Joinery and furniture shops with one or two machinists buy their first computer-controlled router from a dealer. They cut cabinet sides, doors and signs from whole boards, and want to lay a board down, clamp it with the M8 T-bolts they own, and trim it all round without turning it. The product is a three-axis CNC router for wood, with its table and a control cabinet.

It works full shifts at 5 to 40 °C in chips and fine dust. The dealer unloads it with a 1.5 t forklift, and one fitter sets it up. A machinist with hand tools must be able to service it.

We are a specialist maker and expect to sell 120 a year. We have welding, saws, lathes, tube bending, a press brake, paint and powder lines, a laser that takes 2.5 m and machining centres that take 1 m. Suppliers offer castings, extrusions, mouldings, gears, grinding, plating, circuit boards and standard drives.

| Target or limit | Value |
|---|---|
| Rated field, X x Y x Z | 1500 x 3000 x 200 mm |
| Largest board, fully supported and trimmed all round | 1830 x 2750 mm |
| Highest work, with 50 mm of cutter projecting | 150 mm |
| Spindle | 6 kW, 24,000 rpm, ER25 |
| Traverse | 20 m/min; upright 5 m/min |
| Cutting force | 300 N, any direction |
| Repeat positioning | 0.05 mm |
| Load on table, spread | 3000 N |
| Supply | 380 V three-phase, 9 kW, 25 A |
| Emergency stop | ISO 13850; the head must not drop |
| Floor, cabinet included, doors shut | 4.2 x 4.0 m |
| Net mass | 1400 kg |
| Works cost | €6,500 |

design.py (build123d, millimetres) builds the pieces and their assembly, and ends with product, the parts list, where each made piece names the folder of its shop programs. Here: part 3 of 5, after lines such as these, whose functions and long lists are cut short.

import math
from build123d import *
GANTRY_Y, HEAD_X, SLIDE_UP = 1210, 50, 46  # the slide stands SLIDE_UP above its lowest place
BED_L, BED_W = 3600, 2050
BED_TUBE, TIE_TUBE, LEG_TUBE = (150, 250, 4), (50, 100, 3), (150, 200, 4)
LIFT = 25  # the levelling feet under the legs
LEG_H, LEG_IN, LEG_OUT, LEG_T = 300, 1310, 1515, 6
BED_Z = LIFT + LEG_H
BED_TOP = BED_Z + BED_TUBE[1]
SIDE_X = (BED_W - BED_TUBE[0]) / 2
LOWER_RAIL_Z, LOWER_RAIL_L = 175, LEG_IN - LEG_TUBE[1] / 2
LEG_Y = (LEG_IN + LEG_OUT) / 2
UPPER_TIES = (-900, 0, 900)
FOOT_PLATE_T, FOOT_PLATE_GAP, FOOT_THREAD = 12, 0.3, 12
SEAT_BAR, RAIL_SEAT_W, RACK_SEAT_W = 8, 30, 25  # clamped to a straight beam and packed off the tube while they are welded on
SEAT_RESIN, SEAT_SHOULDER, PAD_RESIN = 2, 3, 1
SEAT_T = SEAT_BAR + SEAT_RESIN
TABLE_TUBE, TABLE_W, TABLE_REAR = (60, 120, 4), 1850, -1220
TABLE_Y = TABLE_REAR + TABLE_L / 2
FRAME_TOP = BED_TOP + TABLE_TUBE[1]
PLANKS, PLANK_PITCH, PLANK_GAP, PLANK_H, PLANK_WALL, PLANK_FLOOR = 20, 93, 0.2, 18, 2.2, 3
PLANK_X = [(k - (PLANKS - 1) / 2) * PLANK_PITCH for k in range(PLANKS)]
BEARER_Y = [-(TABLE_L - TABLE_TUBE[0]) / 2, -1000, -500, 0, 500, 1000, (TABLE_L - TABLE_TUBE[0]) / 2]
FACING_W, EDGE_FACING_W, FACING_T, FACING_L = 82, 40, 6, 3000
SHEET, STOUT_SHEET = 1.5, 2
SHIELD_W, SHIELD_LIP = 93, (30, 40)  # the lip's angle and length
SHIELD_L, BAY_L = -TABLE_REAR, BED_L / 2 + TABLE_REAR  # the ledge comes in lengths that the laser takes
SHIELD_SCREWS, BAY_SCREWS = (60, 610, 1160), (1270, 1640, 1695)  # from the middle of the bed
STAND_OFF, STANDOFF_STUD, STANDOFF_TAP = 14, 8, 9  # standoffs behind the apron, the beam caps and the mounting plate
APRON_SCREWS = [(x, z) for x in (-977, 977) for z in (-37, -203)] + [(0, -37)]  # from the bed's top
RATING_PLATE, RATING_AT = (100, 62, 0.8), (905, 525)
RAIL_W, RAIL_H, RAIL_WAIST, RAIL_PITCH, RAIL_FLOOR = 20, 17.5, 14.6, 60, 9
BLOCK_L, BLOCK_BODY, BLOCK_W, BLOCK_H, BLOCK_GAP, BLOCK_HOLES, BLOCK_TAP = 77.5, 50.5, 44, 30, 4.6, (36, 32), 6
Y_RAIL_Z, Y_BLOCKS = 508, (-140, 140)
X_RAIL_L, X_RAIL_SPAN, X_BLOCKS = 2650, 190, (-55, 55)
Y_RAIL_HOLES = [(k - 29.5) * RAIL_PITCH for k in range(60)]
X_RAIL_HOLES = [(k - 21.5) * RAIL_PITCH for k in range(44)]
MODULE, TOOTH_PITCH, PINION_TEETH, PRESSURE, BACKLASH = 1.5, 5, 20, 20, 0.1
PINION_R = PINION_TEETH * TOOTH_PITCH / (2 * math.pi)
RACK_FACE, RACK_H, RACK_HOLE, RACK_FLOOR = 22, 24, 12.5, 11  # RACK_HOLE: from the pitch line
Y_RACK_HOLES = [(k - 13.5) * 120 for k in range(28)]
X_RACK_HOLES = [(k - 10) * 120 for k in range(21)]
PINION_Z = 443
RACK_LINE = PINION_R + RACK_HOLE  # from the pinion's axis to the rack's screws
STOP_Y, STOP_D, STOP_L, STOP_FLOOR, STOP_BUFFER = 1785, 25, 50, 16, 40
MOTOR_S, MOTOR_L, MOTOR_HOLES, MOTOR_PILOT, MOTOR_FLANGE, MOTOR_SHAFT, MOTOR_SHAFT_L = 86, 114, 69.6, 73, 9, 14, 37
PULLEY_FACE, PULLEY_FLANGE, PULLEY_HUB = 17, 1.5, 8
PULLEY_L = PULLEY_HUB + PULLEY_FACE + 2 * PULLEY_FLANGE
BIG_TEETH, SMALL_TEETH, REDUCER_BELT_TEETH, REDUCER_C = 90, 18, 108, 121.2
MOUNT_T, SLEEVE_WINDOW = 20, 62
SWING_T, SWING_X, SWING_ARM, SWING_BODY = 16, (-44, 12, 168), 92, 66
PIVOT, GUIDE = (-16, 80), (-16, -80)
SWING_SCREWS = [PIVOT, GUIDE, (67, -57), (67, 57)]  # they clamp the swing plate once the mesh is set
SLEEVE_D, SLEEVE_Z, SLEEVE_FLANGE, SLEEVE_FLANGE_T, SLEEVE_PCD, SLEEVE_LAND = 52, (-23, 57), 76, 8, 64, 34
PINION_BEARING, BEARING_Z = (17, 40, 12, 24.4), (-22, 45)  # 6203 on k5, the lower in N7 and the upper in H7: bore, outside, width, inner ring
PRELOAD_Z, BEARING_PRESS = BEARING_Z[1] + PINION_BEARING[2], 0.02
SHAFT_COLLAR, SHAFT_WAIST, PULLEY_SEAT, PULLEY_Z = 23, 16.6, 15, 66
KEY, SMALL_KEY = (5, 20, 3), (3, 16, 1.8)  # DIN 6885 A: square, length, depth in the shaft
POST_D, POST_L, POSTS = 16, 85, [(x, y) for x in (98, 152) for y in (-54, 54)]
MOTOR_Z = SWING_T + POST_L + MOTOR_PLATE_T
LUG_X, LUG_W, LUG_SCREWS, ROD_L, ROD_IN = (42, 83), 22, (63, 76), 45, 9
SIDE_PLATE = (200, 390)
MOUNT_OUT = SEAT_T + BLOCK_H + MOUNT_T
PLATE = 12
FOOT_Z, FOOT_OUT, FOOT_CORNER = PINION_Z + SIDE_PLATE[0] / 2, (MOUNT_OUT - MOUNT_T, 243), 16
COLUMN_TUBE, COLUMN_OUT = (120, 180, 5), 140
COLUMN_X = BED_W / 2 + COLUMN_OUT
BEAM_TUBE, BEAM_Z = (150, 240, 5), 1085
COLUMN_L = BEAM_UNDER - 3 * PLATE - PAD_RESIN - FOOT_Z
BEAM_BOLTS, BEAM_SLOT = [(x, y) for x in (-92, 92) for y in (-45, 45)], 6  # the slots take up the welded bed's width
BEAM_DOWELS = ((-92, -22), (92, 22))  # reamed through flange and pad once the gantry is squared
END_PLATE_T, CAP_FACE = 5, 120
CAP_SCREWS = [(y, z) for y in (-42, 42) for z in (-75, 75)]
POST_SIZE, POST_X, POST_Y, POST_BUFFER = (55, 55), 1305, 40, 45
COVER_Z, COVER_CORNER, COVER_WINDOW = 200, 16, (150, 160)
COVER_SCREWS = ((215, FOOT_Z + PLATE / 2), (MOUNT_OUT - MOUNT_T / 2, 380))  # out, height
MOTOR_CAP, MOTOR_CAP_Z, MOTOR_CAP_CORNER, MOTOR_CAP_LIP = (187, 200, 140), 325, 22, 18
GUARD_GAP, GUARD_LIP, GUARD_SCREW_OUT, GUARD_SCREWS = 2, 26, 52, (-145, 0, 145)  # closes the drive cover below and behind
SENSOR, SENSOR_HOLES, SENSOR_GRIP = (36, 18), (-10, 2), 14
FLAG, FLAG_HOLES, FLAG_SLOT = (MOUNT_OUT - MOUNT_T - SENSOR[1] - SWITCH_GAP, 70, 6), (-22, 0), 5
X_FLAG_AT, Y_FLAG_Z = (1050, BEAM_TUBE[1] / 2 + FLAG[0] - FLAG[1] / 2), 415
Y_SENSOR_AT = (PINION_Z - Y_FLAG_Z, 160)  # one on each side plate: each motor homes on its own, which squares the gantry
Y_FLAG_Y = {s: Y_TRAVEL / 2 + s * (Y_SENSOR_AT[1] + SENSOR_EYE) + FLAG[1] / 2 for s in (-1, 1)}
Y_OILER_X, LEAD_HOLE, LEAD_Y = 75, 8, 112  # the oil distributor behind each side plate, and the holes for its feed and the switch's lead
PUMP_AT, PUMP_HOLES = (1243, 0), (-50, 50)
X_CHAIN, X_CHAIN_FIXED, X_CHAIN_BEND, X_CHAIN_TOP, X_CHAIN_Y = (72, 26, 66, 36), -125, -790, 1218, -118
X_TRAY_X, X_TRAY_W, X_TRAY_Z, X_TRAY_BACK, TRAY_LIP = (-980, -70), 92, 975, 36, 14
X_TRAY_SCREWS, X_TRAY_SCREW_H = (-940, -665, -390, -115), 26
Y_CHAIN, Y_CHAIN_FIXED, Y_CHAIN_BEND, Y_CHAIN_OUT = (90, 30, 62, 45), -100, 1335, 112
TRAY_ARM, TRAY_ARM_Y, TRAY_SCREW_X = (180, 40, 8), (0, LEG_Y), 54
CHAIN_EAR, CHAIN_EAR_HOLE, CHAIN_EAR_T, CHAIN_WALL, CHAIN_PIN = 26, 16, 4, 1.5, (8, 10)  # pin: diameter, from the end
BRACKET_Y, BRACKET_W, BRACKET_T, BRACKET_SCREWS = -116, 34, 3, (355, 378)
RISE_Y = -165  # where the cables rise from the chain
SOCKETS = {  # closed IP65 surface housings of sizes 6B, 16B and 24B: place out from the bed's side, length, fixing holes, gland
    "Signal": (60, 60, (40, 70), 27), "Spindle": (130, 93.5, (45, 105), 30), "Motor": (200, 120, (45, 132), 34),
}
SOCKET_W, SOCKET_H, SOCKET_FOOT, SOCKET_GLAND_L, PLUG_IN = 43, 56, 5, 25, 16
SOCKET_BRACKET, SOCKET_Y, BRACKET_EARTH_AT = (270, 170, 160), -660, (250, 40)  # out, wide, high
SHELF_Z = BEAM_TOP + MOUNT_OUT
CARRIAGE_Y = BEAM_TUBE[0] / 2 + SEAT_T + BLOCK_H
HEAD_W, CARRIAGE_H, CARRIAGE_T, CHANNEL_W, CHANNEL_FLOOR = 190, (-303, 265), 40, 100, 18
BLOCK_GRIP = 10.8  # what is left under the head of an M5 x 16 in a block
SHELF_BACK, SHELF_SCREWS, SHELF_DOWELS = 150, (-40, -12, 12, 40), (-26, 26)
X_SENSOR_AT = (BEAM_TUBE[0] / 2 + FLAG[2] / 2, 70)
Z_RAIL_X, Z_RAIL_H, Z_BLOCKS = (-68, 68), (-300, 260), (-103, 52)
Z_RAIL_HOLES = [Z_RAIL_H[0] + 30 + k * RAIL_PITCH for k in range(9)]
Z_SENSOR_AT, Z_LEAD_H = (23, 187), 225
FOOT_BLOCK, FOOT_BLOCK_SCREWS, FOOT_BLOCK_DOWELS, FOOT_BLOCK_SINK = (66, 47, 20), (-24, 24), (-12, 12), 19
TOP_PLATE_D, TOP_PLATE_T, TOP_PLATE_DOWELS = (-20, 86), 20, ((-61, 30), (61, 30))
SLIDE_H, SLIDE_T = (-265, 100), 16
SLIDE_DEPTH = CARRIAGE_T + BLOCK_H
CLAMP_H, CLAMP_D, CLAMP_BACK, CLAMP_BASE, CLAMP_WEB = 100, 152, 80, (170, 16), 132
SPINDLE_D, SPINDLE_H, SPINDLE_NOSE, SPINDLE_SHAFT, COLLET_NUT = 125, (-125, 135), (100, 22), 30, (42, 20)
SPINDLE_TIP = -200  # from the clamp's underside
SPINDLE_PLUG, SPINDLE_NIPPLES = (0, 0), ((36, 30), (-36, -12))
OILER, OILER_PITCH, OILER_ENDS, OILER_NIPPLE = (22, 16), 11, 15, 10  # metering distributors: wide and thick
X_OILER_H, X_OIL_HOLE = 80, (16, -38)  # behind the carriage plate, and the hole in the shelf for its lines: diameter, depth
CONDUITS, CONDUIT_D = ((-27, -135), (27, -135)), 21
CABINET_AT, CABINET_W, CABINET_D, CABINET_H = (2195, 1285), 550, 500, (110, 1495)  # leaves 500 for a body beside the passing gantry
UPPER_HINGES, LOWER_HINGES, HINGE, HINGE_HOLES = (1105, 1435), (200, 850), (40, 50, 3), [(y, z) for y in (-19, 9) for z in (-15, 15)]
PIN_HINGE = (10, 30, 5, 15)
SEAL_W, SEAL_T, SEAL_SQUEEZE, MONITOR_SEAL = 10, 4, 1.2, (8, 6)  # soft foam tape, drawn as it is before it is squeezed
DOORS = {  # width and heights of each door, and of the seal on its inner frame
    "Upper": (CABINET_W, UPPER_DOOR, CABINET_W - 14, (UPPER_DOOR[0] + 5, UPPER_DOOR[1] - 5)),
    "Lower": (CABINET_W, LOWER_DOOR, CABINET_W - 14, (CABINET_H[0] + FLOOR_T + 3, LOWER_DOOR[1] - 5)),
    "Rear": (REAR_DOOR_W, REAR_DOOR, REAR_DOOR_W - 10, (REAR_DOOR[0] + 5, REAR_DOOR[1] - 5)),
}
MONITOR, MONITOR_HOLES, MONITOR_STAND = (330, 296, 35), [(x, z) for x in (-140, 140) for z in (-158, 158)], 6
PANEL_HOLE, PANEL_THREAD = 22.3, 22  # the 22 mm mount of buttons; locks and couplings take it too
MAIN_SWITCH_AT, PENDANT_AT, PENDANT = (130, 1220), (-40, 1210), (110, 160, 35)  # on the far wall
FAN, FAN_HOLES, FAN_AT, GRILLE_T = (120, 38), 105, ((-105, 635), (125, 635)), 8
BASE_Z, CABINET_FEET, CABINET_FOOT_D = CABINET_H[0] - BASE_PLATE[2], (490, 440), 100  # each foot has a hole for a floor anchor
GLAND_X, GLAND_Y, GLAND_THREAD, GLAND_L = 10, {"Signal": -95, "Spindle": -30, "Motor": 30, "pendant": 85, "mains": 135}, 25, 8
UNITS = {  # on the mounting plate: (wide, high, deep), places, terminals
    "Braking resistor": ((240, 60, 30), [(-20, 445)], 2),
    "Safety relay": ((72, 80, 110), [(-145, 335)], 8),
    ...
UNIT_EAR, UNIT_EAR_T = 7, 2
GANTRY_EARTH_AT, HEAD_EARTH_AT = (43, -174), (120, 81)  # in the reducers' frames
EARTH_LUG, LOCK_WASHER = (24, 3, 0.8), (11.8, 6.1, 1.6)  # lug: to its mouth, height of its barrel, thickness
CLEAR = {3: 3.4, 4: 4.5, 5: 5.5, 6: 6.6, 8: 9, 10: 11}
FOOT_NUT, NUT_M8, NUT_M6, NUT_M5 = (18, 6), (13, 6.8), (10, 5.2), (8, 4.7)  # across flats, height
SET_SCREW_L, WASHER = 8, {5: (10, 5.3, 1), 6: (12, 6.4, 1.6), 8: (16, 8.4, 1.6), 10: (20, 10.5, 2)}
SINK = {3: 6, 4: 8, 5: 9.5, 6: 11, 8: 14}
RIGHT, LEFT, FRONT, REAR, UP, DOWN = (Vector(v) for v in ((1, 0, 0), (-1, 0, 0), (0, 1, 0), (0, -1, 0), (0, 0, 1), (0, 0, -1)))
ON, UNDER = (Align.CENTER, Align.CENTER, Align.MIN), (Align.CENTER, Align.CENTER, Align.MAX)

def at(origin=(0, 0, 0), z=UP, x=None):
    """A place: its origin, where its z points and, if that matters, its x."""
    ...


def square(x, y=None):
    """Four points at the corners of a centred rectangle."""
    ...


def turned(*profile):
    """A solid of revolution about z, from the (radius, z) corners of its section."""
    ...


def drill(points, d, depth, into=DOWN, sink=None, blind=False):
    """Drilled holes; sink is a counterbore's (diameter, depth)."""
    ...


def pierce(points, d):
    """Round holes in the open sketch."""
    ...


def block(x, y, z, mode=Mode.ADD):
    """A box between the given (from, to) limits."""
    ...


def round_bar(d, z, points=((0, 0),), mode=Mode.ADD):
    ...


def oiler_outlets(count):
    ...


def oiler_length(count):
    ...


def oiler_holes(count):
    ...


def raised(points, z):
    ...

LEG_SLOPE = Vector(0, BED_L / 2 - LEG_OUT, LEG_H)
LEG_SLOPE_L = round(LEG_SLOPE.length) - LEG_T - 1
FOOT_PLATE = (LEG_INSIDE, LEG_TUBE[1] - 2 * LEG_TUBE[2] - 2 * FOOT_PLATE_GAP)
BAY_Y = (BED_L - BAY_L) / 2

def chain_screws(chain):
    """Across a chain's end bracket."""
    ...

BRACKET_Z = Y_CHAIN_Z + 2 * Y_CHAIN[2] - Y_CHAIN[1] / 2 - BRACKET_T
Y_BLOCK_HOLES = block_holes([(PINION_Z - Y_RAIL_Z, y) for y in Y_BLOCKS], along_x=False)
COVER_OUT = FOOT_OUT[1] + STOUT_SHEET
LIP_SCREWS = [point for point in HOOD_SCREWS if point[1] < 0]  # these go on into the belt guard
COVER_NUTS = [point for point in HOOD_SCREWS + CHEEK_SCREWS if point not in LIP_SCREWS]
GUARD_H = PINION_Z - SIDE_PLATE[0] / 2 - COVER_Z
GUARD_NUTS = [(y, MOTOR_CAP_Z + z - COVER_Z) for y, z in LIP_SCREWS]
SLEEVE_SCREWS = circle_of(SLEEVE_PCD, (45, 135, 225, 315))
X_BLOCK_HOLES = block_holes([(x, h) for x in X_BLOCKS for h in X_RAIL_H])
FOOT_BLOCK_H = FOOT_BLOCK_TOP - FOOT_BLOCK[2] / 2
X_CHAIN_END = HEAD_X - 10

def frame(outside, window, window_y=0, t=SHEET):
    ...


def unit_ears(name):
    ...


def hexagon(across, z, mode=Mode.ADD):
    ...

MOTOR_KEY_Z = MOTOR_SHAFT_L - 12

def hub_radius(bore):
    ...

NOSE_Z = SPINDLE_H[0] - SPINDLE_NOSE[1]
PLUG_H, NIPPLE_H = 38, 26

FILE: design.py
def make_spindle_housing():
    r, (z0, z1), nose = SPINDLE_D / 2, SPINDLE_H, SPINDLE_NOSE[0] / 2
    with BuildPart() as housing:
        add(turned((0, NOSE_Z), (nose - 14, NOSE_Z), (nose - 14, NOSE_Z + 5), (nose, NOSE_Z + 7), (nose, z0), (r - 3, z0), (r, z0 + 3), (r, z1 - 2), (r - 2, z1), (0, z1)))
        round_bar(SPINDLE_SHAFT + 0.1, (NOSE_Z, z1 - 30), mode=Mode.SUBTRACT)
        round_bar(30, (z1, z1 + PLUG_H), [SPINDLE_PLUG])
        round_bar(14, (z1, z1 + NIPPLE_H), SPINDLE_NIPPLES)
    return housing.part


def make_spindle_shaft():
    """With the ER25 taper and the M32 x 1.5 thread at its nose."""
    tip = SPINDLE_TIP + 4
    with BuildPart() as shaft:
        round_bar(SPINDLE_SHAFT, (tip, SPINDLE_H[1] - 30.1))
        round_bar(32, (tip, tip + COLLET_NUT[1]))
        for s in (-1, 1):
            block((-SPINDLE_SHAFT, SPINDLE_SHAFT), (s * 13.5, s * SPINDLE_SHAFT), (tip + 26, tip + 38), Mode.SUBTRACT)  # spanner flats
        add(turned((0, tip), (12.5, tip), (9, tip + 25), (0, tip + 25)), mode=Mode.SUBTRACT)
    return shaft.part


def make_collet():
    tip = SPINDLE_TIP + 4
    with BuildPart() as collet:
        add(turned((3, SPINDLE_TIP), (10, SPINDLE_TIP), (10, tip), (12.5, tip), (9.15, tip + 24), (3, tip + 24)))
        with PolarLocations(8, 6):
            with Locations((0, 0, SPINDLE_TIP)):
                Box(12, 0.6, 22, align=ON, mode=Mode.SUBTRACT)
    return collet.part


def make_collet_nut():
    (d, high), tip = COLLET_NUT, SPINDLE_TIP
    with BuildPart() as nut:
        add(turned((10.1, tip), (d / 2 - 2, tip), (d / 2, tip + 2), (d / 2, tip + high), (16, tip + high), (16, tip + 4), (10.1, tip + 4)))
        with PolarLocations(d / 2, 6):
            with Locations((0, 0, tip)):
                Box(5, 5, 9, align=ON, mode=Mode.SUBTRACT)
    return nut.part


# ================================================================ bought: chains, sensors, oiling
def chain(size, path):
    """A drag chain along a path in the xz plane: two rows of side links, and a pair of cross bars to each link."""
    w, h, _, pitch = size
    count = round(path.length / pitch)
    spots = [(path.position_at(k / count), path.tangent_at(k / count)) for k in range(count + 1)]

    def corner(spot, along, out):
        return spot[0] + spot[1] * along + spot[1].rotate(Axis.Z, 90) * out

    outer = [corner(spot, 0, h / 2) for spot in spots]
    notched = [corner(spot, along, out) for spot in spots[1:-1] for along, out in ((-2, -h / 2), (0, -h / 5), (2, -h / 2))]
    middles = [((a + b) / 2, (b - a).normalized()) for (a, _), (b, _) in zip(spots[1:-2], spots[2:])]
    with BuildPart() as links:
        with BuildSketch(Plane.XZ.offset(w / 2), Plane.XZ.offset(CHAIN_WALL - w / 2)):
            Polygon(corner(spots[0], 0, -h / 2), *notched, corner(spots[-1], 0, -h / 2), *outer[::-1], align=None)
            pierce([corner(spots[0], CHAIN_PIN[1], 0), corner(spots[-1], -CHAIN_PIN[1], 0)], CHAIN_PIN[0] + 0.2)
        extrude(amount=-CHAIN_WALL)
        with BuildSketch(Plane.XZ):
            with Locations(*[at(corner(middle, 0, s * (h / 2 - 1.6)), UP, middle[1]) for middle in middles for s in (-1, 1)]):
                Rectangle(0.55 * pitch, CHAIN_WALL)
        extrude(amount=w / 2 - 1, both=True)
    return links.part


def make_chain_end(size):
    """The end bracket: its pins snap into the last link, and its ear points to +x."""
    w, h = size[0] / 2 - CHAIN_WALL, size[1] / 2
    with BuildPart() as end:
        block((0, CHAIN_EAR), (-w, w), (-h, CHAIN_EAR_T - h))
        for s in (-1, 1):
            block((-2 * CHAIN_PIN[1], 6), (s * w, s * (w - 2)), (-h, h - 3))
            with Locations(at((-CHAIN_PIN[1], s * w, 0), FRONT * s)):
                Cylinder(CHAIN_PIN[0] / 2, 0.8, align=ON)
        round_bar(CLEAR[5], (-h, 0), [(CHAIN_EAR_HOLE, y) for y in chain_screws(size)], Mode.SUBTRACT)
    return end.part


def chain_path(*points):
    """Lower run, bend and upper run: the second and third points end the bend, which bulges toward -x."""
    start, low, high, *rest = (Vector(p) for p in points)
    return Wire([Edge.make_line(start, low), Edge.make_tangent_arc(low, low - start, high), *[Edge.make_line(a, b) for a, b in zip([high, *rest], rest)]])


X_CHAIN_Z = X_TRAY_Z + STOUT_SHEET + X_CHAIN[1] / 2
X_CHAIN_RISE, X_CHAIN_KNEE = X_CHAIN_TOP - X_CHAIN_Z, X_CHAIN_END - 3 * X_CHAIN[3]
Y_CHAIN_END = GANTRY_Y + BRACKET_Y + CHAIN_EAR_HOLE


def make_x_chain():
    """The middle of its lower run lies on z = 0."""
    return chain(X_CHAIN, chain_path((X_CHAIN_FIXED, 0), (X_CHAIN_BEND, 0), (X_CHAIN_BEND - 8, 2 * X_CHAIN[2]), (X_CHAIN_KNEE, X_CHAIN_RISE), (X_CHAIN_END, X_CHAIN_RISE)))


def make_y_chain():
    """Its x points to the rear, and the middle of its lower run lies on z = 0."""
    return chain(Y_CHAIN, chain_path((-Y_CHAIN_FIXED, 0), (-Y_CHAIN_BEND, 0), (-Y_CHAIN_BEND, 2 * Y_CHAIN[2]), (-Y_CHAIN_END, 2 * Y_CHAIN[2])))


def make_home_switch():
    with BuildPart() as sensor:
        Box(SENSOR[0], SENSOR[1], SENSOR[1], align=ON)
        chamfer(sensor.edges().filter_by(Axis.X), 1)
        drill([(x, 0, SENSOR[1]) for x in SENSOR_HOLES], CLEAR[3], SENSOR[1], sink=(SINK[3], SENSOR[1] - SENSOR_GRIP))
    return sensor.part


PUMP_OUTLETS = [Vector(50, -96, z) for z in (22, 37, 52)]


def make_oil_pump():
    """Its flange lies on z = 0, and y points up."""
    with BuildPart() as pump:
        block((-12, 85), (-62, 62), (0, 5))
        block((15, 85), (-58, 58), (5, 72))  # tank
        fillet(pump.edges().filter_by(Axis.Y).group_by(Axis.Z)[-1], 10)
        with BuildSketch(Plane.XY.offset(72)):
            with Locations((50, 0)):
                SlotOverall(96, 34, rotation=90)  # sight glass
        extrude(amount=-1.5, mode=Mode.SUBTRACT)
        block((12, 88), (58, 68), (0, 75))  # lid
        block((25, 75), (-88, -58), (8, 66))  # piston housing
        with Locations(at((50, 68, 36), FRONT)):
            Cylinder(14, 10, align=ON)  # filler cap
        with Locations(*[at(outlet, FRONT) for outlet in PUMP_OUTLETS]):
            Cylinder(5, 8, align=ON)
        block((75, 94), (-80, -68), (50, 62))
        block((88.5, 94), (-80, 40), (50, 62))  # hand lever
        with Locations(at((97, 25, 56), FRONT)):
            Cylinder(8, 42, align=ON)
        round_bar(CLEAR[5], (0, 5), [(0, y) for y in PUMP_HOLES], Mode.SUBTRACT)
    return pump.part


def make_oil_distributor(count):
    """Its outlets point to +y."""
    with BuildPart() as oiler:
        Box(oiler_length(count), *OILER, align=ON)
        with Locations(*[at((x, OILER[0] / 2, OILER[1] / 2), FRONT) for x in oiler_outlets(count)]):
            Cylinder(4.5, OILER_NIPPLE, align=ON)
        round_bar(CLEAR[5], (0, OILER[1]), [(x, 0) for x in oiler_holes(count)], Mode.SUBTRACT)
    return oiler.part


# ================================================================ bought: cabinet fittings and electrics
BARREL_L, FITTING_H = 14, 28
CORE_D, CORE_SQUARE, TONGUE_T, TONGUE_REACH, TONGUE_RAMP = 14, 8, 2, 36, 1.6
TONGUE_Z = BARREL_L + 0.2


def barrel(bore=0):
    """The M22 x 1.5 barrel of a panel device, whose head stands on z = 0."""
    round_bar(PANEL_THREAD, (-BARREL_L, 0))
    if bore:
        round_bar(bore, (-BARREL_L, FITTING_H), mode=Mode.SUBTRACT)


def make_push_button():
    with BuildPart() as button:
        add(turned((0, 0), (19, 0), (19, 1), (14.7, 1), (14.7, 10), (11, 11), (11, 13), (0, 13)))
        barrel()
    return button.part


def make_stop_button():
    with BuildPart() as button:
        add(turned((0, 0), (14.7, 0), (14.7, 11), (10, 11), (10, 20), (20, 20), (20, 32), (14, 38), (0, 39)))
        barrel()
    return button.part


def make_turn_switch(collar):
    with BuildPart() as switch:
        round_bar(collar, (0, 10))
        block((-3, 3), (1 - collar / 2, collar / 2 - 1), (10, 26))
        barrel()
    return switch.part


def make_cam_lock():
    with BuildPart() as lock:
        round_bar(27, (0, 3))
        barrel(CORE_D + 0.1)
    return lock.part


def make_lock_core():
    """A key turns it by a quarter; its square carries the tongue."""
    with BuildPart() as core:
        round_bar(CORE_D, (-BARREL_L - 0.2, 3))
        with Locations((0, 0, -BARREL_L - 0.2)):
            Box(CORE_SQUARE, CORE_SQUARE, TONGUE_T - 0.1, align=UNDER)
        block((-1, 1), (-4, 4), (-3, 3), Mode.SUBTRACT)
        round_bar(5, (-BARREL_L - TONGUE_T - 0.1, -6), mode=Mode.SUBTRACT)
    return core.part


def make_door_latch():
    with BuildPart() as latch:
        with BuildSketch():
            RectangleRounded(28, 130, 6)
        extrude(amount=7)
        block((-8, 8), (-25, 55), (7, 12))
        round_bar(16, (7, 11), [(0, -45)])
        barrel()
        round_bar(CORE_D + 0.1, (-BARREL_L, 3.1), mode=Mode.SUBTRACT)
    return latch.part


def make_conduit_fitting():
    with BuildPart() as fitting:
        hexagon(30, (0, 7))
        round_bar(28, (7, FITTING_H))
        barrel(18)
        round_bar(CONDUIT_D + 0.5, (10, FITTING_H), mode=Mode.SUBTRACT)
    return fitting.part


def make_cable_gland():
    """M25 x 1.5; its dome nut closes the seal on the cable."""
    with BuildPart() as gland:
        hexagon(29, (0, 6.5))
        round_bar(GLAND_THREAD, (-GLAND_L, 27))
        hexagon(29, (10, 22))
        round_bar(17, (-GLAND_L, 27), mode=Mode.SUBTRACT)
    return gland.part


def make_water_coupling():
    with BuildPart() as coupling:
        hexagon(26, (0, 6))
        round_bar(16, (6, FITTING_H))
        barrel(8.5)
    return coupling.part


def make_contact_block():
    """Screws onto a barrel from behind the panel, at z = 0."""
    with BuildPart() as contacts:
        round_bar(29, (0, 8))
        block((-15, 15), (-19, 19), (8, 46))
        round_bar(PANEL_THREAD, (0, BARREL_L), mode=Mode.SUBTRACT)
    return contacts.part

def make_tongue(jamb, crank):
    """Cranked at that radius, so that its tip, toward +x, bears on the back of a jamb that deep behind the door's face."""
    with BuildPart() as tongue:
        block((-8, crank), (-8, 8), (TONGUE_Z, TONGUE_Z + TONGUE_T))
        block((crank, crank + TONGUE_T), (-8, 8), (min(jamb, TONGUE_Z), max(jamb, TONGUE_Z) + TONGUE_T))
        block((crank, TONGUE_REACH), (-8, 8), (jamb, jamb + TONGUE_T))
        with BuildSketch(Plane.YZ.offset(crank + TONGUE_T)):
            for s in (-1, 1):
                Polygon((2 * s, jamb), (8 * s, jamb), (8 * s, jamb + TONGUE_RAMP), align=None)  # draws the door onto its seal
        extrude(amount=TONGUE_REACH, dir=RIGHT, mode=Mode.SUBTRACT)
        Box(CORE_SQUARE, CORE_SQUARE, 3 * TONGUE_Z, mode=Mode.SUBTRACT)
    return tongue.part


KNUCKLE_D, KNUCKLE_Z = 8, 4.5


def make_surface_hinge(side):
    """The leaf on the wall (-1), with the pin and the outer knuckles, or that on the door (1); the pin runs along y."""
    w, h, t = HINGE
    with BuildPart() as leaf:
        block((side * KNUCKLE_Z, side * w / 2 - 5), (-h / 2, h / 2), (0, t))
        for y0, y1 in [(-h / 4, h / 4)] if side > 0 else [(-h / 2, -h / 4 - 0.1), (h / 4 + 0.1, h / 2)]:
            block((0, side * KNUCKLE_Z), (y0, y1), (0, t))
            with Locations(at((0, y0, KNUCKLE_Z), FRONT)):
                Cylinder(KNUCKLE_D / 2, y1 - y0, align=ON)
        with Locations(at((0, 0, KNUCKLE_Z), FRONT)):
            Cylinder(1.5 + 0.05 * (side > 0), h, mode=Mode.SUBTRACT if side > 0 else Mode.ADD)
        round_bar(CLEAR[3], (0, t), HINGE_HOLES, Mode.SUBTRACT)
    return leaf.part


def make_pin_hinge(side):
    """The lower half with its pin (-1), or the upper with its socket (1), about y; the foot lies on a sheet at z = half the barrel."""
    d, length, pin, pin_l = PIN_HINGE
    with BuildPart() as half:
        with Locations(at(z=FRONT * side)):
            Cylinder(d / 2, length, align=ON)
        block((side * 3, side * 9), (0, side * length), (1, d / 2))
        with Locations(at(z=FRONT)):
            Cylinder(pin / 2 + 0.05 * (side > 0), pin_l + (side > 0), align=ON, mode=Mode.SUBTRACT if side > 0 else Mode.ADD)
    return half.part


def make_cabinet_foot():
    """Stands on z = 0; it is turned by its hexagon, and its anchor hole lies toward +x."""
    r = CABINET_FOOT_D / 2
    with BuildPart() as foot:
        add(turned((0, 0), (r, 0), (r, 6), (25, 6), (16, 12), (0, 12)))
        hexagon(FOOT_NUT[0], (12, 20))
        round_bar(FOOT_THREAD, (20, CABINET_H[0] - 1))
        round_bar(CLEAR[10], (0, 6), [(r - 13, 0)], Mode.SUBTRACT)
    return foot.part


SEALS = {f"{door} seal": (w, z1 - z0, SEAL_W, SEAL_T) for door, (_, _, w, (z0, z1)) in DOORS.items()} | {"Monitor seal": (*MONITOR[:2], *MONITOR_SEAL)}


def make_seal(name):
    w, h, tape, t = SEALS[name]
    return frame((w, h), (w - 2 * tape, h - 2 * tape), t=t)


def make_pendant():
    """Its magnet back lies on z = 0; y points up."""
    w, h, t = PENDANT
    with BuildPart() as pendant:
        with BuildSketch():
            RectangleRounded(w, h, 12)
        extrude(amount=t)
        block((-35, 35), (25, 65), (t - 1, t), Mode.SUBTRACT)  # display
        with Locations((0, -28, t)):
            with GridLocations(20, 20, 4, 4):
                Box(15, 15, 1, align=ON)
        block((-6.3, 6.3), (h / 2 - 10, h / 2), (15, 20), Mode.SUBTRACT)  # USB type A
    return pendant.part


def make_fan():
    size, deep = FAN
    with BuildPart() as fan:
        with BuildSketch():
            RectangleRounded(size, size, 6)
            Circle(size / 2 - 2, mode=Mode.SUBTRACT)
            pierce(square(FAN_HOLES), 4)
        extrude(amount=deep)
        round_bar(46, (2, deep))
        with Locations((0, 0, deep - 2)):
            Box(size - 2, 4, 4)
            Box(4, size - 2, 4)
        with PolarLocations(37, 7):
            with Locations(Location((0, 0, deep / 2 - 2), (40, 0, 0))):
                Box(36, 28, 1.5)
    return fan.part


def make_fan_grille():
    with BuildPart() as grille:
        with BuildSketch():
            RectangleRounded(FAN[0] + 4, FAN[0] + 4, 4)
            with GridLocations(1, 7, 1, 13):
                Rectangle(92, 4, mode=Mode.SUBTRACT)
            pierce(square(FAN_HOLES), CLEAR[4])
        extrude(amount=GRILLE_T)
    return grille.part


def make_monitor():
    """Its glass lies on z = 0 and its case behind."""
    with BuildPart() as monitor:
        Box(*MONITOR, align=ON)
        Box(MONITOR[0], MONITOR[1] + 36, UNIT_EAR_T, align=ON)
        round_bar(CLEAR[4], (0, UNIT_EAR_T), MONITOR_HOLES, Mode.SUBTRACT)
    return monitor.part


def make_unit(name):
    """A cased unit with a mounting ear at each end, and a row of terminals along its lower front edge."""
    (w, h, deep), _, poles = UNITS[name]
    with BuildPart() as unit:
        Box(w, h, deep, align=ON)
        Box(min(w, 30), h + 4 * UNIT_EAR, UNIT_EAR_T, align=ON)
        block((-w / 2, w / 2), (-h / 2, 14 - h / 2), (deep - 14, deep), Mode.SUBTRACT)
        with Locations((0, 7 - h / 2, deep - 14)):
            with GridLocations(9, 1, poles, 1):
                Box(7, 10, 8, align=ON)
        if h > 100:
            with Locations((0, h / 6, deep)):
                with GridLocations(1, 8, 1, int(h // 20)):
                    Box(w - 16, 3, 4, mode=Mode.SUBTRACT)
        round_bar(CLEAR[4], (0, UNIT_EAR_T), unit_ears(name), Mode.SUBTRACT)
    return unit.part


def make_socket(kind):
    """A surface housing that closes round its insert; the machine's cables leave by the gland toward +y, each gripped in a hole of its seal."""
    _, length, holes, gland = SOCKETS[kind]
    with BuildPart() as socket:
        Box(holes[0] + 12, holes[1] + 12, SOCKET_FOOT, align=ON)
        Box(SOCKET_W, length, SOCKET_H, align=ON)
        with Locations(at((0, length / 2, SOCKET_H / 2), FRONT)):
            Cylinder(gland / 2, SOCKET_GLAND_L, align=ON)
        with Locations((0, 0, SOCKET_H)):
            Box(SOCKET_W - 9, length - 9, PLUG_IN, align=UNDER, mode=Mode.SUBTRACT)
        round_bar(CLEAR[5], (0, SOCKET_FOOT), square(*holes), Mode.SUBTRACT)
    return socket.part


def make_plug(kind):
    """The hood lies on z = 0, with its keyed insert below and its gland toward -y."""
    _, length, _, gland = SOCKETS[kind]
    with BuildPart() as plug:
        Box(SOCKET_W, length, SOCKET_H, align=ON)
        fillet(plug.edges().group_by(Axis.Z)[-1], 5)
        Box(SOCKET_W - 9 + 0.04, length - 9, PLUG_IN, align=UNDER)  # its contacts grip
        with Locations(at((0, -length / 2, SOCKET_H / 2), REAR)):
            Cylinder(gland / 2, SOCKET_GLAND_L, align=ON)
    return plug.part


# ================================================================ putting it together
PLACES, BODIES, JOINS, GROUPS, JOINTS, COUPLES = {}, {"bed": []}, [], [], [], []
HERE = Location()


def rounded(vector):
    return [round(v, 3) + 0.0 for v in vector]


class Bench:
    """A run of assembly steps. Places and ways are given in its frame, and its copies move with its body."""

    def __init__(self, frame=HERE, body="bed", steps=None, name=None):
        self.frame, self.body, self.steps, self.name = frame, body, [] if steps is None else steps, name

    def on(self, place=HERE, body=None):
        """The same run of steps, from a place in this frame or on another body."""
        return Bench(self.frame * place, body or self.body, self.steps, self.name)

    def aside(self, name, place=HERE, body=None):
        """A group that is built apart, and mounted later."""
        return Bench(self.frame * place, body or self.body, name=name)

    def point(self, *point):
        return rounded((self.frame * Pos(*point)).position)

    def way(self, way, place=HERE):
        return rounded((self.frame * place * Pos(way)).position - (self.frame * place).position)

    def copy(self, piece, place=HERE, body=None):
        PLACES.setdefault(piece, []).append(self.frame * place)
        name = f"{piece}-{len(PLACES[piece])}"
        BODIES.setdefault(body or self.body, []).append(name)
        return name

    def step(self, names, way=UP, travel=40, path=None, **how):
        move = {**how, "path": [self.way(leg) for leg in path]} if path else how or {"from": self.way(way), "travel": travel}
        self.steps.append({"put": names, **move})

    def put(self, piece, place=HERE, way=None, travel=40, body=None, path=None, **joins):
        """One copy; it comes along its own z unless a way or a path is given. Each join names what it is joined to."""
        name = self.copy(piece, place, body)
        self.step([name], way or Vector(place.z_axis.direction), travel, path)
        JOINS.extend([name, other, kind] for kind, others in joins.items() for other in others)
        return name

    def many(self, piece, points, way=UP, travel=40, path=None):
        """Copies that come in side by side along their own z, which is the way given."""
        names = [self.copy(piece, at(p, way)) for p in points]
        self.step(names, way, travel, path)
        return names

    def screws(self, m, length, points, way=UP, head="Cap", path=None):
        return self.many(f"{head} screw M{m}x{length}", points, way, length + 2, path)

    def buttons(self, m, length, points, way=UP, path=None):
        return self.screws(m, length, points, way, "Button", path)

    def washered(self, m, length, points, way=UP, path=None):
        self.many(f"Washer M{m}", points, way, 10, path)
        return self.screws(m, length, [Vector(p) + way * WASHER[m][2] for p in points], way, path=path)

    def clinched(self, m, points, sheet, way=UP):
        """Clinch nuts, pressed into the face of a sheet that looks that way."""
        JOINS.extend([nut, sheet, "press"] for nut in self.many(f"Clinch nut M{m}", points, way, 5))

    def dowels(self, d, length, points, host, way=UP):
        """Dowels whose inner ends lie at the points, pressed into the host."""
        JOINS.extend([pin, host, "press"] for pin in self.many(f"Dowel {d}x{length}", points, way, length + 2))

    def earthed(self, *turns, length=12, path=None):
        """Earth lugs, turned by these angles, under a lock washer and a screw in bare metal."""
        for k, turn in enumerate(turns):
            self.put("Earth lug", Pos(0, 0, k * EARTH_LUG[2]) * Rot(0, 0, turn), travel=10, path=path)
        top = len(turns) * EARTH_LUG[2]
        self.put("Lock washer", Pos(0, 0, top), travel=10, path=path)
        self.screws(6, length, [(0, 0, top + LOCK_WASHER[2])], path=path)

    def bolted(self, length, points, grip, way=UP):
        """M5 button screws through a grip, with a nut on each."""
        self.buttons(5, length, points, way)
        self.many("Nut M5", [Vector(p) - way * grip for p in points], -way, 10)

    def bearing(self, piece, place, turning, way=UP, travel=40):
        names = [self.copy(f"{piece} inner ring", place, turning), self.copy(f"{piece} outer ring", place)]
        self.step(names, way, travel)
        return names

    def mount(self, group, way=UP, travel=40, path=None, **how):
        GROUPS.append({"group": group.name, "steps": group.steps})
        self.step([f"@{group.name}"], way, travel, path, **how)

    def hinge(self, name, *point, way=UP, **words):
        """A body of that name, which turns on this bench's body."""
        JOINTS.append({"name": name, "type": "hinge", "on": self.body, "moves": name, "at": self.point(*point), "axis": self.way(way), **words})


def side_face(s):
    """The bed's side: x runs along it, y upward and z outward."""
    return at((s * BED_W / 2, 0, 0), RIGHT * s, FRONT * s)


def gantry_side(s):
    """x is the way out from the bed's side, and y runs from the gantry's middle toward the front, or on the near side toward the rear."""
    return Pos(s * BED_W / 2, GANTRY_Y) * Rot(0, 0, 90 - 90 * s)


def y_drive(s):
    return side_face(s) * Pos(s * GANTRY_Y, PINION_Z, MOUNT_OUT) * Rot(0, 0, -90)


SIDES = {-1: "near", 1: "far"}
BEAM = Pos(0, GANTRY_Y, BEAM_Z)
BEAM_FRONT = BEAM * at((0, BEAM_TUBE[0] / 2, 0), FRONT, LEFT)
X_DRIVE = Pos(HEAD_X, GANTRY_Y, SHELF_Z) * Rot(0, 0, -90)
HEAD = Pos(HEAD_X, GANTRY_Y + CARRIAGE_Y, SHELF_Z)  # x, depth, height
HEAD_FRONT = HEAD * at((0, 0, 0), FRONT, LEFT)
SPINDLE_DEPTH = SLIDE_DEPTH + SLIDE_T + CLAMP_BACK
SPINDLE = HEAD * Pos(0, SPINDLE_DEPTH, SLIDE_H[0])
CABINET = Pos(*CABINET_AT)
SOCKET_FLOOR = Pos(BED_W / 2, SOCKET_Y, LIFT)


def weld_leg(bed, s, e, side, end):
    """A box leg under the corner of side s and end e; every weld is a MAG fillet."""
    x, skin = s * SIDE_X, (BED_TUBE[0] - LEG_T) / 2
    leg = bed.aside(f"{SIDES[s]} {'rear' if e < 0 else 'front'} leg")
    foot = leg.put("Foot plate", Pos(x, e * (LEG_IN + LEG_T + FOOT_PLATE[1] / 2), LIFT))
    back = leg.put("Leg back", at((x, e * LEG_IN, LIFT + LEG_H / 2), FRONT * e, RIGHT), REAR * e, weld=[foot])
    cheeks = [leg.put("Leg cheek", at((x + k * s * skin - e * LEG_T / 2, e * LEG_IN, LIFT), RIGHT * e, FRONT * e), RIGHT * k * s, weld=[foot, back]) for k in (-1, 1)]
    slope = Vector(0, e * LEG_SLOPE.Y, LEG_SLOPE.Z).normalized()
    inward = Vector(0, -e * slope.Z, e * slope.Y)
    leg.put("Leg slope", at(Vector(x, e * LEG_OUT, LIFT) + slope * (LEG_SLOPE_L / 2 + 1), inward, RIGHT), -inward, weld=cheeks)
    bed.mount(leg, DOWN)
    JOINS.extend([[back, side, "weld"], [cheeks[0], side, "weld"], [cheeks[1], side, "weld"], [cheeks[0], end, "weld"]])
    return foot, back, cheeks


def weld_bed(bed):
    middle, end_y = BED_Z + BED_TUBE[1] / 2, (BED_L - BED_TUBE[0]) / 2
    sides = {s: bed.put("Bed side", Pos(s * SIDE_X, 0, middle) * Rot(0, 0, 90 * s)) for s in SIDES}
    for y in UPPER_TIES:
        bed.put("Bed tie", Pos(0, y, BED_TOP - TIE_TUBE[1] / 2), travel=120, weld=sides.values())
    ends = {e: bed.put(piece, Pos(0, e * end_y, middle) * Rot(0, 0, 90 + 90 * e), FRONT * e, 160, weld=sides.values()) for e, piece in ((-1, "Bed rear"), (1, "Bed front"))}
    inner, outer, lower = {}, {}, {}
    for s in SIDES:
        inner[s, 0] = outer[s, 0] = bed.put("Middle leg", at((s * SIDE_X, 0, LIFT + LEG_H / 2), REAR * s, UP), DOWN, weld=[sides[s]])
        bed.put("Foot plate", Pos(s * SIDE_X, FOOT_PLATE_GAP, LIFT), DOWN, weld=[inner[s, 0]])
        for e in ends:
            _, back, (inner[s, e], outer[s, e]) = weld_leg(bed, s, e, sides[s], ends[e])
            place = Pos(s * (BED_W - TIE_TUBE[0]) / 2, e * (LEG_IN - LOWER_RAIL_L / 2), LOWER_RAIL_Z) * Rot(0, 0, 90)
            lower[s, e] = bed.put("Lower rail", place, RIGHT * s, 60, weld=[back, inner[s, 0]])
        face = bed.on(side_face(s))
        face.put("Y rail seat", Pos(0, Y_RAIL_Z), weld=[sides[s]])
        face.put("Y rack seat", Pos(0, PINION_Z + RACK_LINE), weld=[sides[s]])
        face.put("Home flag", at((Y_FLAG_Y[s] * s, Y_FLAG_Z + FLAG[2] / 2, FLAG[0] / 2), REAR, UP), UP, weld=[sides[s]])
    for e in (-1, 0, 1):
        bed.put("Bed tie", Pos(0, e * LEG_Y, LOWER_RAIL_Z), DOWN, 220, weld=[inner[s, e] for s in SIDES])
    for e, y in enumerate(TRAY_ARM_Y):
        bed.put("Tray arm", Pos(BED_W / 2, y, LIFT), RIGHT, weld=[outer[1, e]])
    bed.put("Socket bracket", SOCKET_FLOOR, RIGHT, weld=[lower[1, -1]])

    z = BED_TOP + TABLE_TUBE[1] / 2
    rails = [bed.put("Table side", Pos(s * (TABLE_W - TABLE_TUBE[0]) / 2, TABLE_Y, z) * Rot(0, 0, 90 * s), weld=[sides[s]]) for s in SIDES]
    for y in BEARER_Y[1:-1]:
        bed.put("Table bearer", Pos(0, TABLE_Y + y, z), travel=130, weld=rails)
    for e, y in ((-1, BEARER_Y[0]), (1, BEARER_Y[-1])):
        bed.put("Table end", Pos(0, TABLE_Y + y, z) * Rot(0, 0, 90 + 90 * e), travel=130, weld=rails + [ends[1]] * (e > 0))
    return ends[-1]


def cast_bedding(bench, kind):
    """On the next seat bar of that kind, whose underside lies on z = 0."""
    resin = bench.copy(f"{kind} resin", Pos(0, 0, SEAT_BAR))
    bench.step([resin], in_place="poured")
    JOINS.append([resin, resin.replace("resin", "seat"), "glue"])


def lay_rail(bench, piece, holes, length=18):
    rail = bench.put(piece)
    bench.screws(5, length, [(x, 0, RAIL_FLOOR) for x in holes])
    JOINS.extend([cap, rail, "press"] for cap in bench.many("Rail cap", [(x, 0, RAIL_H) for x in holes], travel=5))
    return rail


def lay_rack(bench, piece, holes):
    rack = bench.put(piece)
    bench.screws(6, 20, [(x, RACK_HOLE, RACK_FLOOR) for x in holes])
    return rack


def slide_on(bench, places, end, body):
    """A pair of blocks that run onto a rail from its +x end, with their oil elbows toward each other."""
    return [bench.put("Rail block", Pos(x, 0) * Rot(0, 0, 180 * k), RIGHT, end - x + BLOCK_L, body) for k, x in enumerate(sorted(places))]


def fit_bed(bed, rear):
    """Feet, guides, racks and table; gives each side's rack."""
    foot_y = LEG_IN + LEG_T + FOOT_PLATE[1] / 2
    for x, y in [(s * SIDE_X, e * foot_y or FOOT_PLATE_GAP) for s in SIDES for e in (-1, 0, 1)]:
        foot = bed.aside(f"foot {len(GROUPS)}", Pos(x, y))
        foot.put("Levelling foot")
        foot.put("Foot nut", Pos(0, 0, LIFT - FOOT_NUT[1]), travel=60)
        bed.mount(foot, DOWN, 50)
    racks = {}
    for s in SIDES:
        for kind, z in (("Y rail", Y_RAIL_Z), ("Y rack", PINION_Z + RACK_LINE)):
            cast_bedding(bed.on(side_face(s) * Pos(0, z)), kind)
        face = bed.on(side_face(s) * Pos(0, 0, SEAT_T))
        lay_rail(face.on(Pos(0, Y_RAIL_Z)), "Y rail", Y_RAIL_HOLES)
        slide_on(face.on(Pos(0, Y_RAIL_Z) * Rot(0, 0, 90 - 90 * s)), [GANTRY_Y + y for y in Y_BLOCKS], BED_L / 2, "gantry")
        racks[s] = lay_rack(face.on(Pos(0, PINION_Z + PINION_R)), "Y rack", Y_RACK_HOLES)
        for e in (-1, 1):
            stop = face.on(at((s * e * STOP_Y, PINION_Z + RACK_LINE, 0), UP, LEFT * s * e))
            stop.put("Stop pin")
            stop.screws(8, 25, [(0, 0, STOP_FLOOR)])
            stop.put("Buffer", at((STOP_D / 2, 0, STOP_BUFFER), RIGHT))
        for piece, y, screws in (("Long shield", -SHIELD_L / 2, [-y for y in SHIELD_SCREWS]), ("Long shield", SHIELD_L / 2, SHIELD_SCREWS),
                                 (f"{SIDES[s].title()} front shield", BAY_Y, BAY_SCREWS)):
            bed.put(piece, Pos(s * (BED_W - SHIELD_W) / 2, y, BED_TOP) * Rot(0, 0, 90 * s))
            bed.buttons(4, 6, [(s * SIDE_X, y, BED_TOP + SHEET) for y in screws])
    bed.put("Bay cover", at((0, -BAY_Y, FRAME_TOP), DOWN, RIGHT), UP)
    bed.buttons(4, 6, [(s * SIDE_X, -y, BED_TOP + STOUT_SHEET) for s in SIDES for y in BAY_SCREWS])
    bed.put("Rating plate", at((RATING_AT[0], -BED_L / 2, RATING_AT[1]), REAR, RIGHT), glue=[rear])
    stand_off(bed.on(at((0, BED_L / 2 + STAND_OFF + STOUT_SHEET, BED_TOP), REAR, RIGHT)), "Apron", APRON_SCREWS, STOUT_SHEET)

    planks = [bed.put("Plank", Pos(x, TABLE_Y, FRAME_TOP) * Rot(0, 0, 90)) for x in PLANK_X]
    bed.buttons(4, 8, [(x, TABLE_Y + y, FRAME_TOP + PLANK_FLOOR) for x in PLANK_X for y in BEARER_Y])
    top = bed.on(Pos(0, TABLE_Y, FRAME_TOP + PLANK_H))
    for k, x in enumerate(PLANK_X[:-1]):
        top.put("Facing", Pos(x + PLANK_PITCH / 2, 0) * Rot(0, 0, 90), glue=planks[k:k + 2])
    for s, plank in ((-1, planks[0]), (1, planks[-1])):
        top.put("Edge facing", Pos(s * (PLANK_X[-1] + (PLANK_PITCH - FACING_W + EDGE_FACING_W) / 2), 0) * Rot(0, 0, 90), glue=[plank])
    return racks


def stand_off(bench, piece, screws, t=SHEET):
    """A pan that lies on its face at z = 0, on standoffs that are screwed in behind it."""
    bench.many("Male standoff M4", raised(screws, t + STAND_OFF), DOWN, 12)
    bench.put(piece, way=DOWN)
    bench.buttons(4, 8, raised(screws, 0), DOWN)


def fit_switch(bench):
    bench.put("Home switch")
    bench.screws(3, 20, [(x, 0, SENSOR_GRIP) for x in SENSOR_HOLES])


def fit_oiler(bench, count):
    bench.put(f"Oil distributor {count}")
    bench.screws(5, 25, [(x, 0, OILER[1]) for x in oiler_holes(count)])


def key_on(bench, pulley, key, d, place, body):
    """A key, and the pulley that it drives, with the set screw that holds it on its shaft."""
    hub = bench.on(place, body)
    size = KEY if key == "Key 5x20" else SMALL_KEY
    hub.put(key, at((d / 2 - size[2], 0, PULLEY_L / 2), RIGHT, UP), travel=10)
    name = bench.put(pulley, place, UP, 40, body)
    hub.put("Set screw", at((0, hub_radius(d), PULLEY_HUB / 2), FRONT), travel=10)
    return name


def keyed_motor(bench, name, place, pulley, kind="Motor"):
    """A motor with its pulley, as a group; its flange lies at the place."""
    motor = bench.aside(f"{name} motor", place)
    case, shaft = motor.copy(f"{kind} case"), motor.copy(f"{kind} shaft", body=f"{name} rotor")
    motor.step([case, shaft])
    motor.hinge(f"{name} rotor", 0, 0, 0)
    rotor = motor.on(body=f"{name} rotor")
    rotor.put("Key 5x20", at((MOTOR_SHAFT / 2 - KEY[2], 0, MOTOR_KEY_Z), RIGHT, UP), travel=10)
    wheel = rotor.put(pulley, Pos(0, 0, HUB_IN))
    rotor.put("Set screw", at((0, hub_radius(MOTOR_SHAFT), HUB_IN + PULLEY_HUB / 2), FRONT), travel=10)
    return motor, case, shaft, wheel


MOTOR_SCREWS = raised(square(MOTOR_HOLES), -MOTOR_FLANGE)
HUB_IN = MOTOR_SHAFT_L - PULLEY_L


def fit_reducer(bench, name, axis, rack, ratio, plug):
    """A 5:1 belt reducer. A jack nut swings its plate about one screw until the pinion has no backlash; then all four screws clamp it."""
    turning = f"{name} pinion"
    bench.hinge(turning, 0, 0, 0)
    pinion = bench.aside(turning)
    sleeve = pinion.put("Bearing sleeve")
    lower = pinion.bearing("Pinion bearing", Pos(0, 0, BEARING_Z[0]), turning, DOWN, 15)
    shaft = pinion.put("Pinion shaft", way=DOWN, travel=120, body=turning)
    upper = pinion.bearing("Pinion bearing", Pos(0, 0, BEARING_Z[1]), turning, travel=55)
    pinion.put("Preload nut", Pos(0, 0, PRELOAD_Z), body=turning)
    JOINS.extend([[lower[0], shaft, "press"], [upper[0], shaft, "press"], [lower[1], sleeve, "press"]])

    unit = bench.aside(f"{name} reducer")
    unit.put("Swing plate")
    unit.mount(pinion, UP, 70)
    unit.screws(5, 16, raised(SLEEVE_SCREWS, SWING_T + SLEEVE_FLANGE_T))
    big = key_on(unit, "Pulley 90", "Key 5x20", PULLEY_SEAT, Pos(0, 0, PULLEY_Z), turning)
    unit.many("Motor post", raised(POSTS, SWING_T))
    motor, case, rotor, small = keyed_motor(bench, name, at((REDUCER_C, 0, MOTOR_Z), DOWN, RIGHT * plug), "Pulley 18")
    motor.put("Motor plate", Rot(0, 0, 90 - 90 * plug), travel=45)
    motor.screws(6, 20, MOTOR_SCREWS, DOWN)
    unit.mount(motor)
    unit.washered(8, 110, raised(POSTS, MOTOR_Z))
    belt = unit.copy("Reducer belt", Pos(0, 0, PULLEY_Z + PULLEY_HUB + PULLEY_FLANGE + PULLEY_FACE / 2))
    unit.step([belt], in_place="wound")  # the endless belt is slipped on slack and the motor drawn back
    bench.mount(unit, path=[RIGHT * 3.6, UP * 70])
    bench.washered(8, 35, raised(SWING_SCREWS, SWING_T))

    jack = bench.aside(f"{name} jack")
    jack.put("Jack lug", Pos(LUG_X[0], GUIDE[1]))
    rod = jack.on(at((SWING_X[1], GUIDE[1], SWING_T / 2), RIGHT))
    rod.put("Jack rod", at((0, 0, LUG_X[0] + ROD_IN - SWING_X[1] - ROD_L), DOWN), travel=12)
    for k in (1, 0):
        rod.put("Nut M6", Pos(0, 0, k * NUT_M6[1]), DOWN, 25)
    bench.mount(jack, path=[RIGHT * 8, UP * 10, REAR * 30])
    bench.screws(5, 25, [(x, GUIDE[1], SWING_T) for x in LUG_SCREWS])
    COUPLES.append({"follows": turning, "drive": axis, "ratio": ratio * 360 / (PINION_TEETH * TOOTH_PITCH), "between": [shaft, rack]})
    COUPLES.append({"follows": f"{name} rotor", "drive": turning, "between": [small, big], "belt": belt})
    return [case, rotor]


def weld_column(gantry, s):
    column = gantry.aside(f"{SIDES[s]} column", Pos(s * COLUMN_X, GANTRY_Y) * Rot(0, 0, -90 * s))
    base, top = FOOT_Z + PLATE, FOOT_Z + PLATE + COLUMN_L
    foot = column.put("Foot flange", Pos(0, 0, FOOT_Z))
    side = column.put("Side plate", column.frame.inverse() * y_drive(s), DOWN, weld=[foot])
    for x in Y_BLOCKS:
        column.put("Foot rib", at((x + PLATE / 2, MOUNT_OUT - COLUMN_OUT, FOOT_Z), LEFT, FRONT), FRONT + DOWN, weld=[foot, side])
    shaft = column.put("Column", at((0, 0, base + COLUMN_L / 2), RIGHT, UP), UP, weld=[foot])
    head = column.put("Head flange", Pos(0, 0, top) * Rot(0, 0, 90), weld=[shaft])
    for k in (-1, 1):
        column.put("Foot gusset", at((k * COLUMN_TUBE[1] / 2, k * PLATE / 2, base), REAR * k, RIGHT * k), RIGHT * k, 90, weld=[foot, shaft])
    column.put("Head gusset", at((PLATE / 2, COLUMN_TUBE[0] / 2, top), LEFT, FRONT), FRONT, 70, weld=[head, shaft])
    floor = column.on(column.frame.inverse() * gantry_side(s) * Pos(0, 0, COVER_Z))
    guard = floor.aside(f"{SIDES[s]} belt guard")
    sheet = guard.put("Belt guard")
    guard.clinched(4, [(FOOT_OUT[1] - STOUT_SHEET, y, z) for y, z in GUARD_NUTS], sheet, LEFT)
    guard.put("Grommet", Pos(Y_CHAIN_OUT, RISE_Y), travel=10, snap=[sheet])
    floor.mount(guard, DOWN)
    floor.buttons(4, 10, [(GUARD_SCREW_OUT, y, GUARD_H - STOUT_SHEET) for y in GUARD_SCREWS], DOWN)
    drive = column.on(column.frame.inverse() * y_drive(s))
    fit_switch(drive.on(at((*Y_SENSOR_AT, -MOUNT_T), DOWN, FRONT)))
    fit_oiler(drive.on(at((Y_OILER_X, 0, -MOUNT_T), DOWN, REAR)), 3)
    if s > 0:
        drive.on(Pos(*GANTRY_EARTH_AT)).earthed(0, 180)
        floor.put("Chain bracket", Pos(MOUNT_OUT, BRACKET_Y, BRACKET_Z - COVER_Z), DOWN, 200)
        drive.screws(5, 16, [(PINION_Z - z, BRACKET_Y, BRACKET_T) for z in BRACKET_SCREWS])
    gantry.mount(column, RIGHT * s, 60)
    gantry.on(y_drive(s)).screws(5, 25, raised(Y_BLOCK_HOLES, 0))


def build_beam(gantry):
    w, h, _ = BEAM_TUBE
    beam = gantry.aside("beam", BEAM)
    front, rear = beam.on(BEAM.inverse() * BEAM_FRONT), beam.on(at((0, -w / 2, 0), REAR, RIGHT))
    box, pads = beam.put("Beam"), {}
    for s in SIDES:
        pads[s] = beam.put("Beam pad", Pos(s * COLUMN_X, 0, -h / 2 - PLATE), DOWN, weld=[box])
        front.put("X rail seat", Pos(0, s * X_RAIL_SPAN / 2), weld=[box])
        beam.put("Beam end", at((s * X_RAIL_L / 2, 0, 0), RIGHT * s, FRONT * s), weld=[box])
        beam.put("Stop post", at((s * (POST_X + PLATE), POST_Y, h / 2), LEFT * s, REAR * s), UP, weld=[box])
    beam.put("X rack seat", Pos(0, RACK_LINE, h / 2), weld=[box])
    for s in SIDES:
        beam.put("Beam grommet", Pos(s * COLUMN_X, 0, -h / 2), DOWN, 25, snap=[box])
    gantry.mount(beam)
    beam, front, rear = (gantry.on(bench.frame) for bench in (beam, front, rear))
    for s in SIDES:
        joint = beam.on(Pos(s * COLUMN_X, 0, -h / 2 - PLATE - PAD_RESIN))
        resin = joint.copy("Pad resin")
        joint.step([resin], in_place="poured")
        JOINS.append([resin, pads[s], "glue"])
        for pair in (BEAM_BOLTS[:2], BEAM_BOLTS[2:]):
            joint.washered(10, 25, raised(pair, -PLATE), DOWN)
        joint.dowels(8, 24, raised(BEAM_DOWELS, PLATE), pads[s], DOWN)
    cast_bedding(beam.on(Pos(0, RACK_LINE, h / 2)), "X rack")
    for s in SIDES:
        cast_bedding(front.on(Pos(0, s * X_RAIL_SPAN / 2)), "X rail")
        rail = front.on(Pos(0, s * X_RAIL_SPAN / 2, SEAT_T))
        lay_rail(rail, "X rail", X_RAIL_HOLES)
        slide_on(rail, [x - HEAD_X for x in X_BLOCKS], X_RAIL_L / 2, "carriage")
    rack = lay_rack(beam.on(Pos(0, PINION_R, h / 2 + SEAT_T)), "X rack", X_RACK_HOLES)
    for s in SIDES:
        beam.put("Buffer", at((s * POST_X, POST_Y, h / 2 + POST_BUFFER), LEFT * s))
        stand_off(beam.on(at((s * (X_RAIL_L / 2 + END_PLATE_T + STAND_OFF + SHEET), 0, 0), LEFT * s, FRONT * s)), "Beam cap", CAP_SCREWS)
    rear.put("Home flag", Pos(*X_FLAG_AT))
    rear.screws(5, 12, [(X_FLAG_AT[0], X_FLAG_AT[1] + z, FLAG[2]) for z in FLAG_HOLES])
    rear.put("Oil pump", Pos(*PUMP_AT))
    rear.screws(5, 10, [(PUMP_AT[0], PUMP_AT[1] + z, 5) for z in PUMP_HOLES])
    beam.put("X tray", Pos(0, -w / 2, X_TRAY_Z - BEAM_Z), REAR)
    rear.buttons(5, 8, [(x, X_TRAY_Z + X_TRAY_SCREW_H - BEAM_Z, STOUT_SHEET) for x in X_TRAY_SCREWS])
    return rack


def cover_drive(gantry, s):
    w, _, deep = MOTOR_CAP
    face = gantry.on(at((s * (BED_W / 2 + COVER_OUT), GANTRY_Y, MOTOR_CAP_Z), LEFT * s, REAR * s))
    cover = face.aside(f"{SIDES[s]} drive cover")
    cover.clinched(4, raised(COVER_NUTS, STOUT_SHEET), cover.put("Drive cover"))
    face.mount(cover, DOWN, 220)
    for k in (-1, 1):
        face.buttons(4, 10, [(k * (SIDE_PLATE[1] / 2 + STOUT_SHEET), z - MOTOR_CAP_Z, COVER_OUT - out) for out, z in COVER_SCREWS], RIGHT * k)
    cap = face.aside(f"{SIDES[s]} motor cap")
    hood = cap.put("Cap hood", Pos(0, 0, -deep))
    for k in (-1, 1):
        cap.put("Cap cheek", at((k * w / 2, 0, 0), RIGHT * k, DOWN), weld=[hood])
    face.mount(cap, DOWN, 60)
    face.buttons(4, 6, raised(COVER_NUTS, -SHEET), DOWN)
    face.buttons(4, 8, raised(LIP_SCREWS, -SHEET), DOWN)

def build_carriage(machine, rack):
    carriage = machine.on(body="carriage")
    frame = carriage.aside("carriage")
    back = frame.put("Carriage plate", HEAD_FRONT)
    shelf = frame.put("Shelf", X_DRIVE, REAR)
    frame.on(HEAD_FRONT).screws(8, 25, [(x, -MOUNT_T / 2, CHANNEL_FLOOR - 8) for x in SHELF_SCREWS])
    frame.on(HEAD_FRONT).dowels(6, 24, [(x, -MOUNT_T / 2, -10) for x in SHELF_DOWELS], shelf)
    frame.on(HEAD_FRONT).dowels(6, 20, [(x, FOOT_BLOCK_H, CHANNEL_FLOOR - 12) for x in FOOT_BLOCK_DOWELS], back)
    frame.on(HEAD).dowels(6, 24, raised(TOP_PLATE_DOWELS, CARRIAGE_H[1] - 10), back)
    fit_oiler(frame.on(HEAD * at((0, 0, X_OILER_H), REAR, LEFT)), 5)
    fit_switch(frame.on(X_DRIVE * at((*X_SENSOR_AT, -MOUNT_T), DOWN, FRONT)))
    fit_switch(frame.on(HEAD_FRONT * at((*Z_SENSOR_AT, CHANNEL_FLOOR), UP, REAR)))
    frame.on(X_DRIVE * Pos(*HEAD_EARTH_AT)).earthed(0)
    carriage.mount(frame, path=[FRONT * 1, UP * 330])
    front = carriage.on(HEAD_FRONT)
    front.screws(5, 16, raised(X_BLOCK_HOLES, BLOCK_GRIP))
    for x in Z_RAIL_X:
        rail = front.on(Pos(x, 0, CARRIAGE_T) * Rot(0, 0, 90))
        lay_rail(rail, "Z rail", Z_RAIL_HOLES, 16)
        slide_on(rail, Z_BLOCKS, Z_RAIL_H[1], "slide")
    return fit_reducer(carriage.on(X_DRIVE), "X", "X", rack, 1, 1)
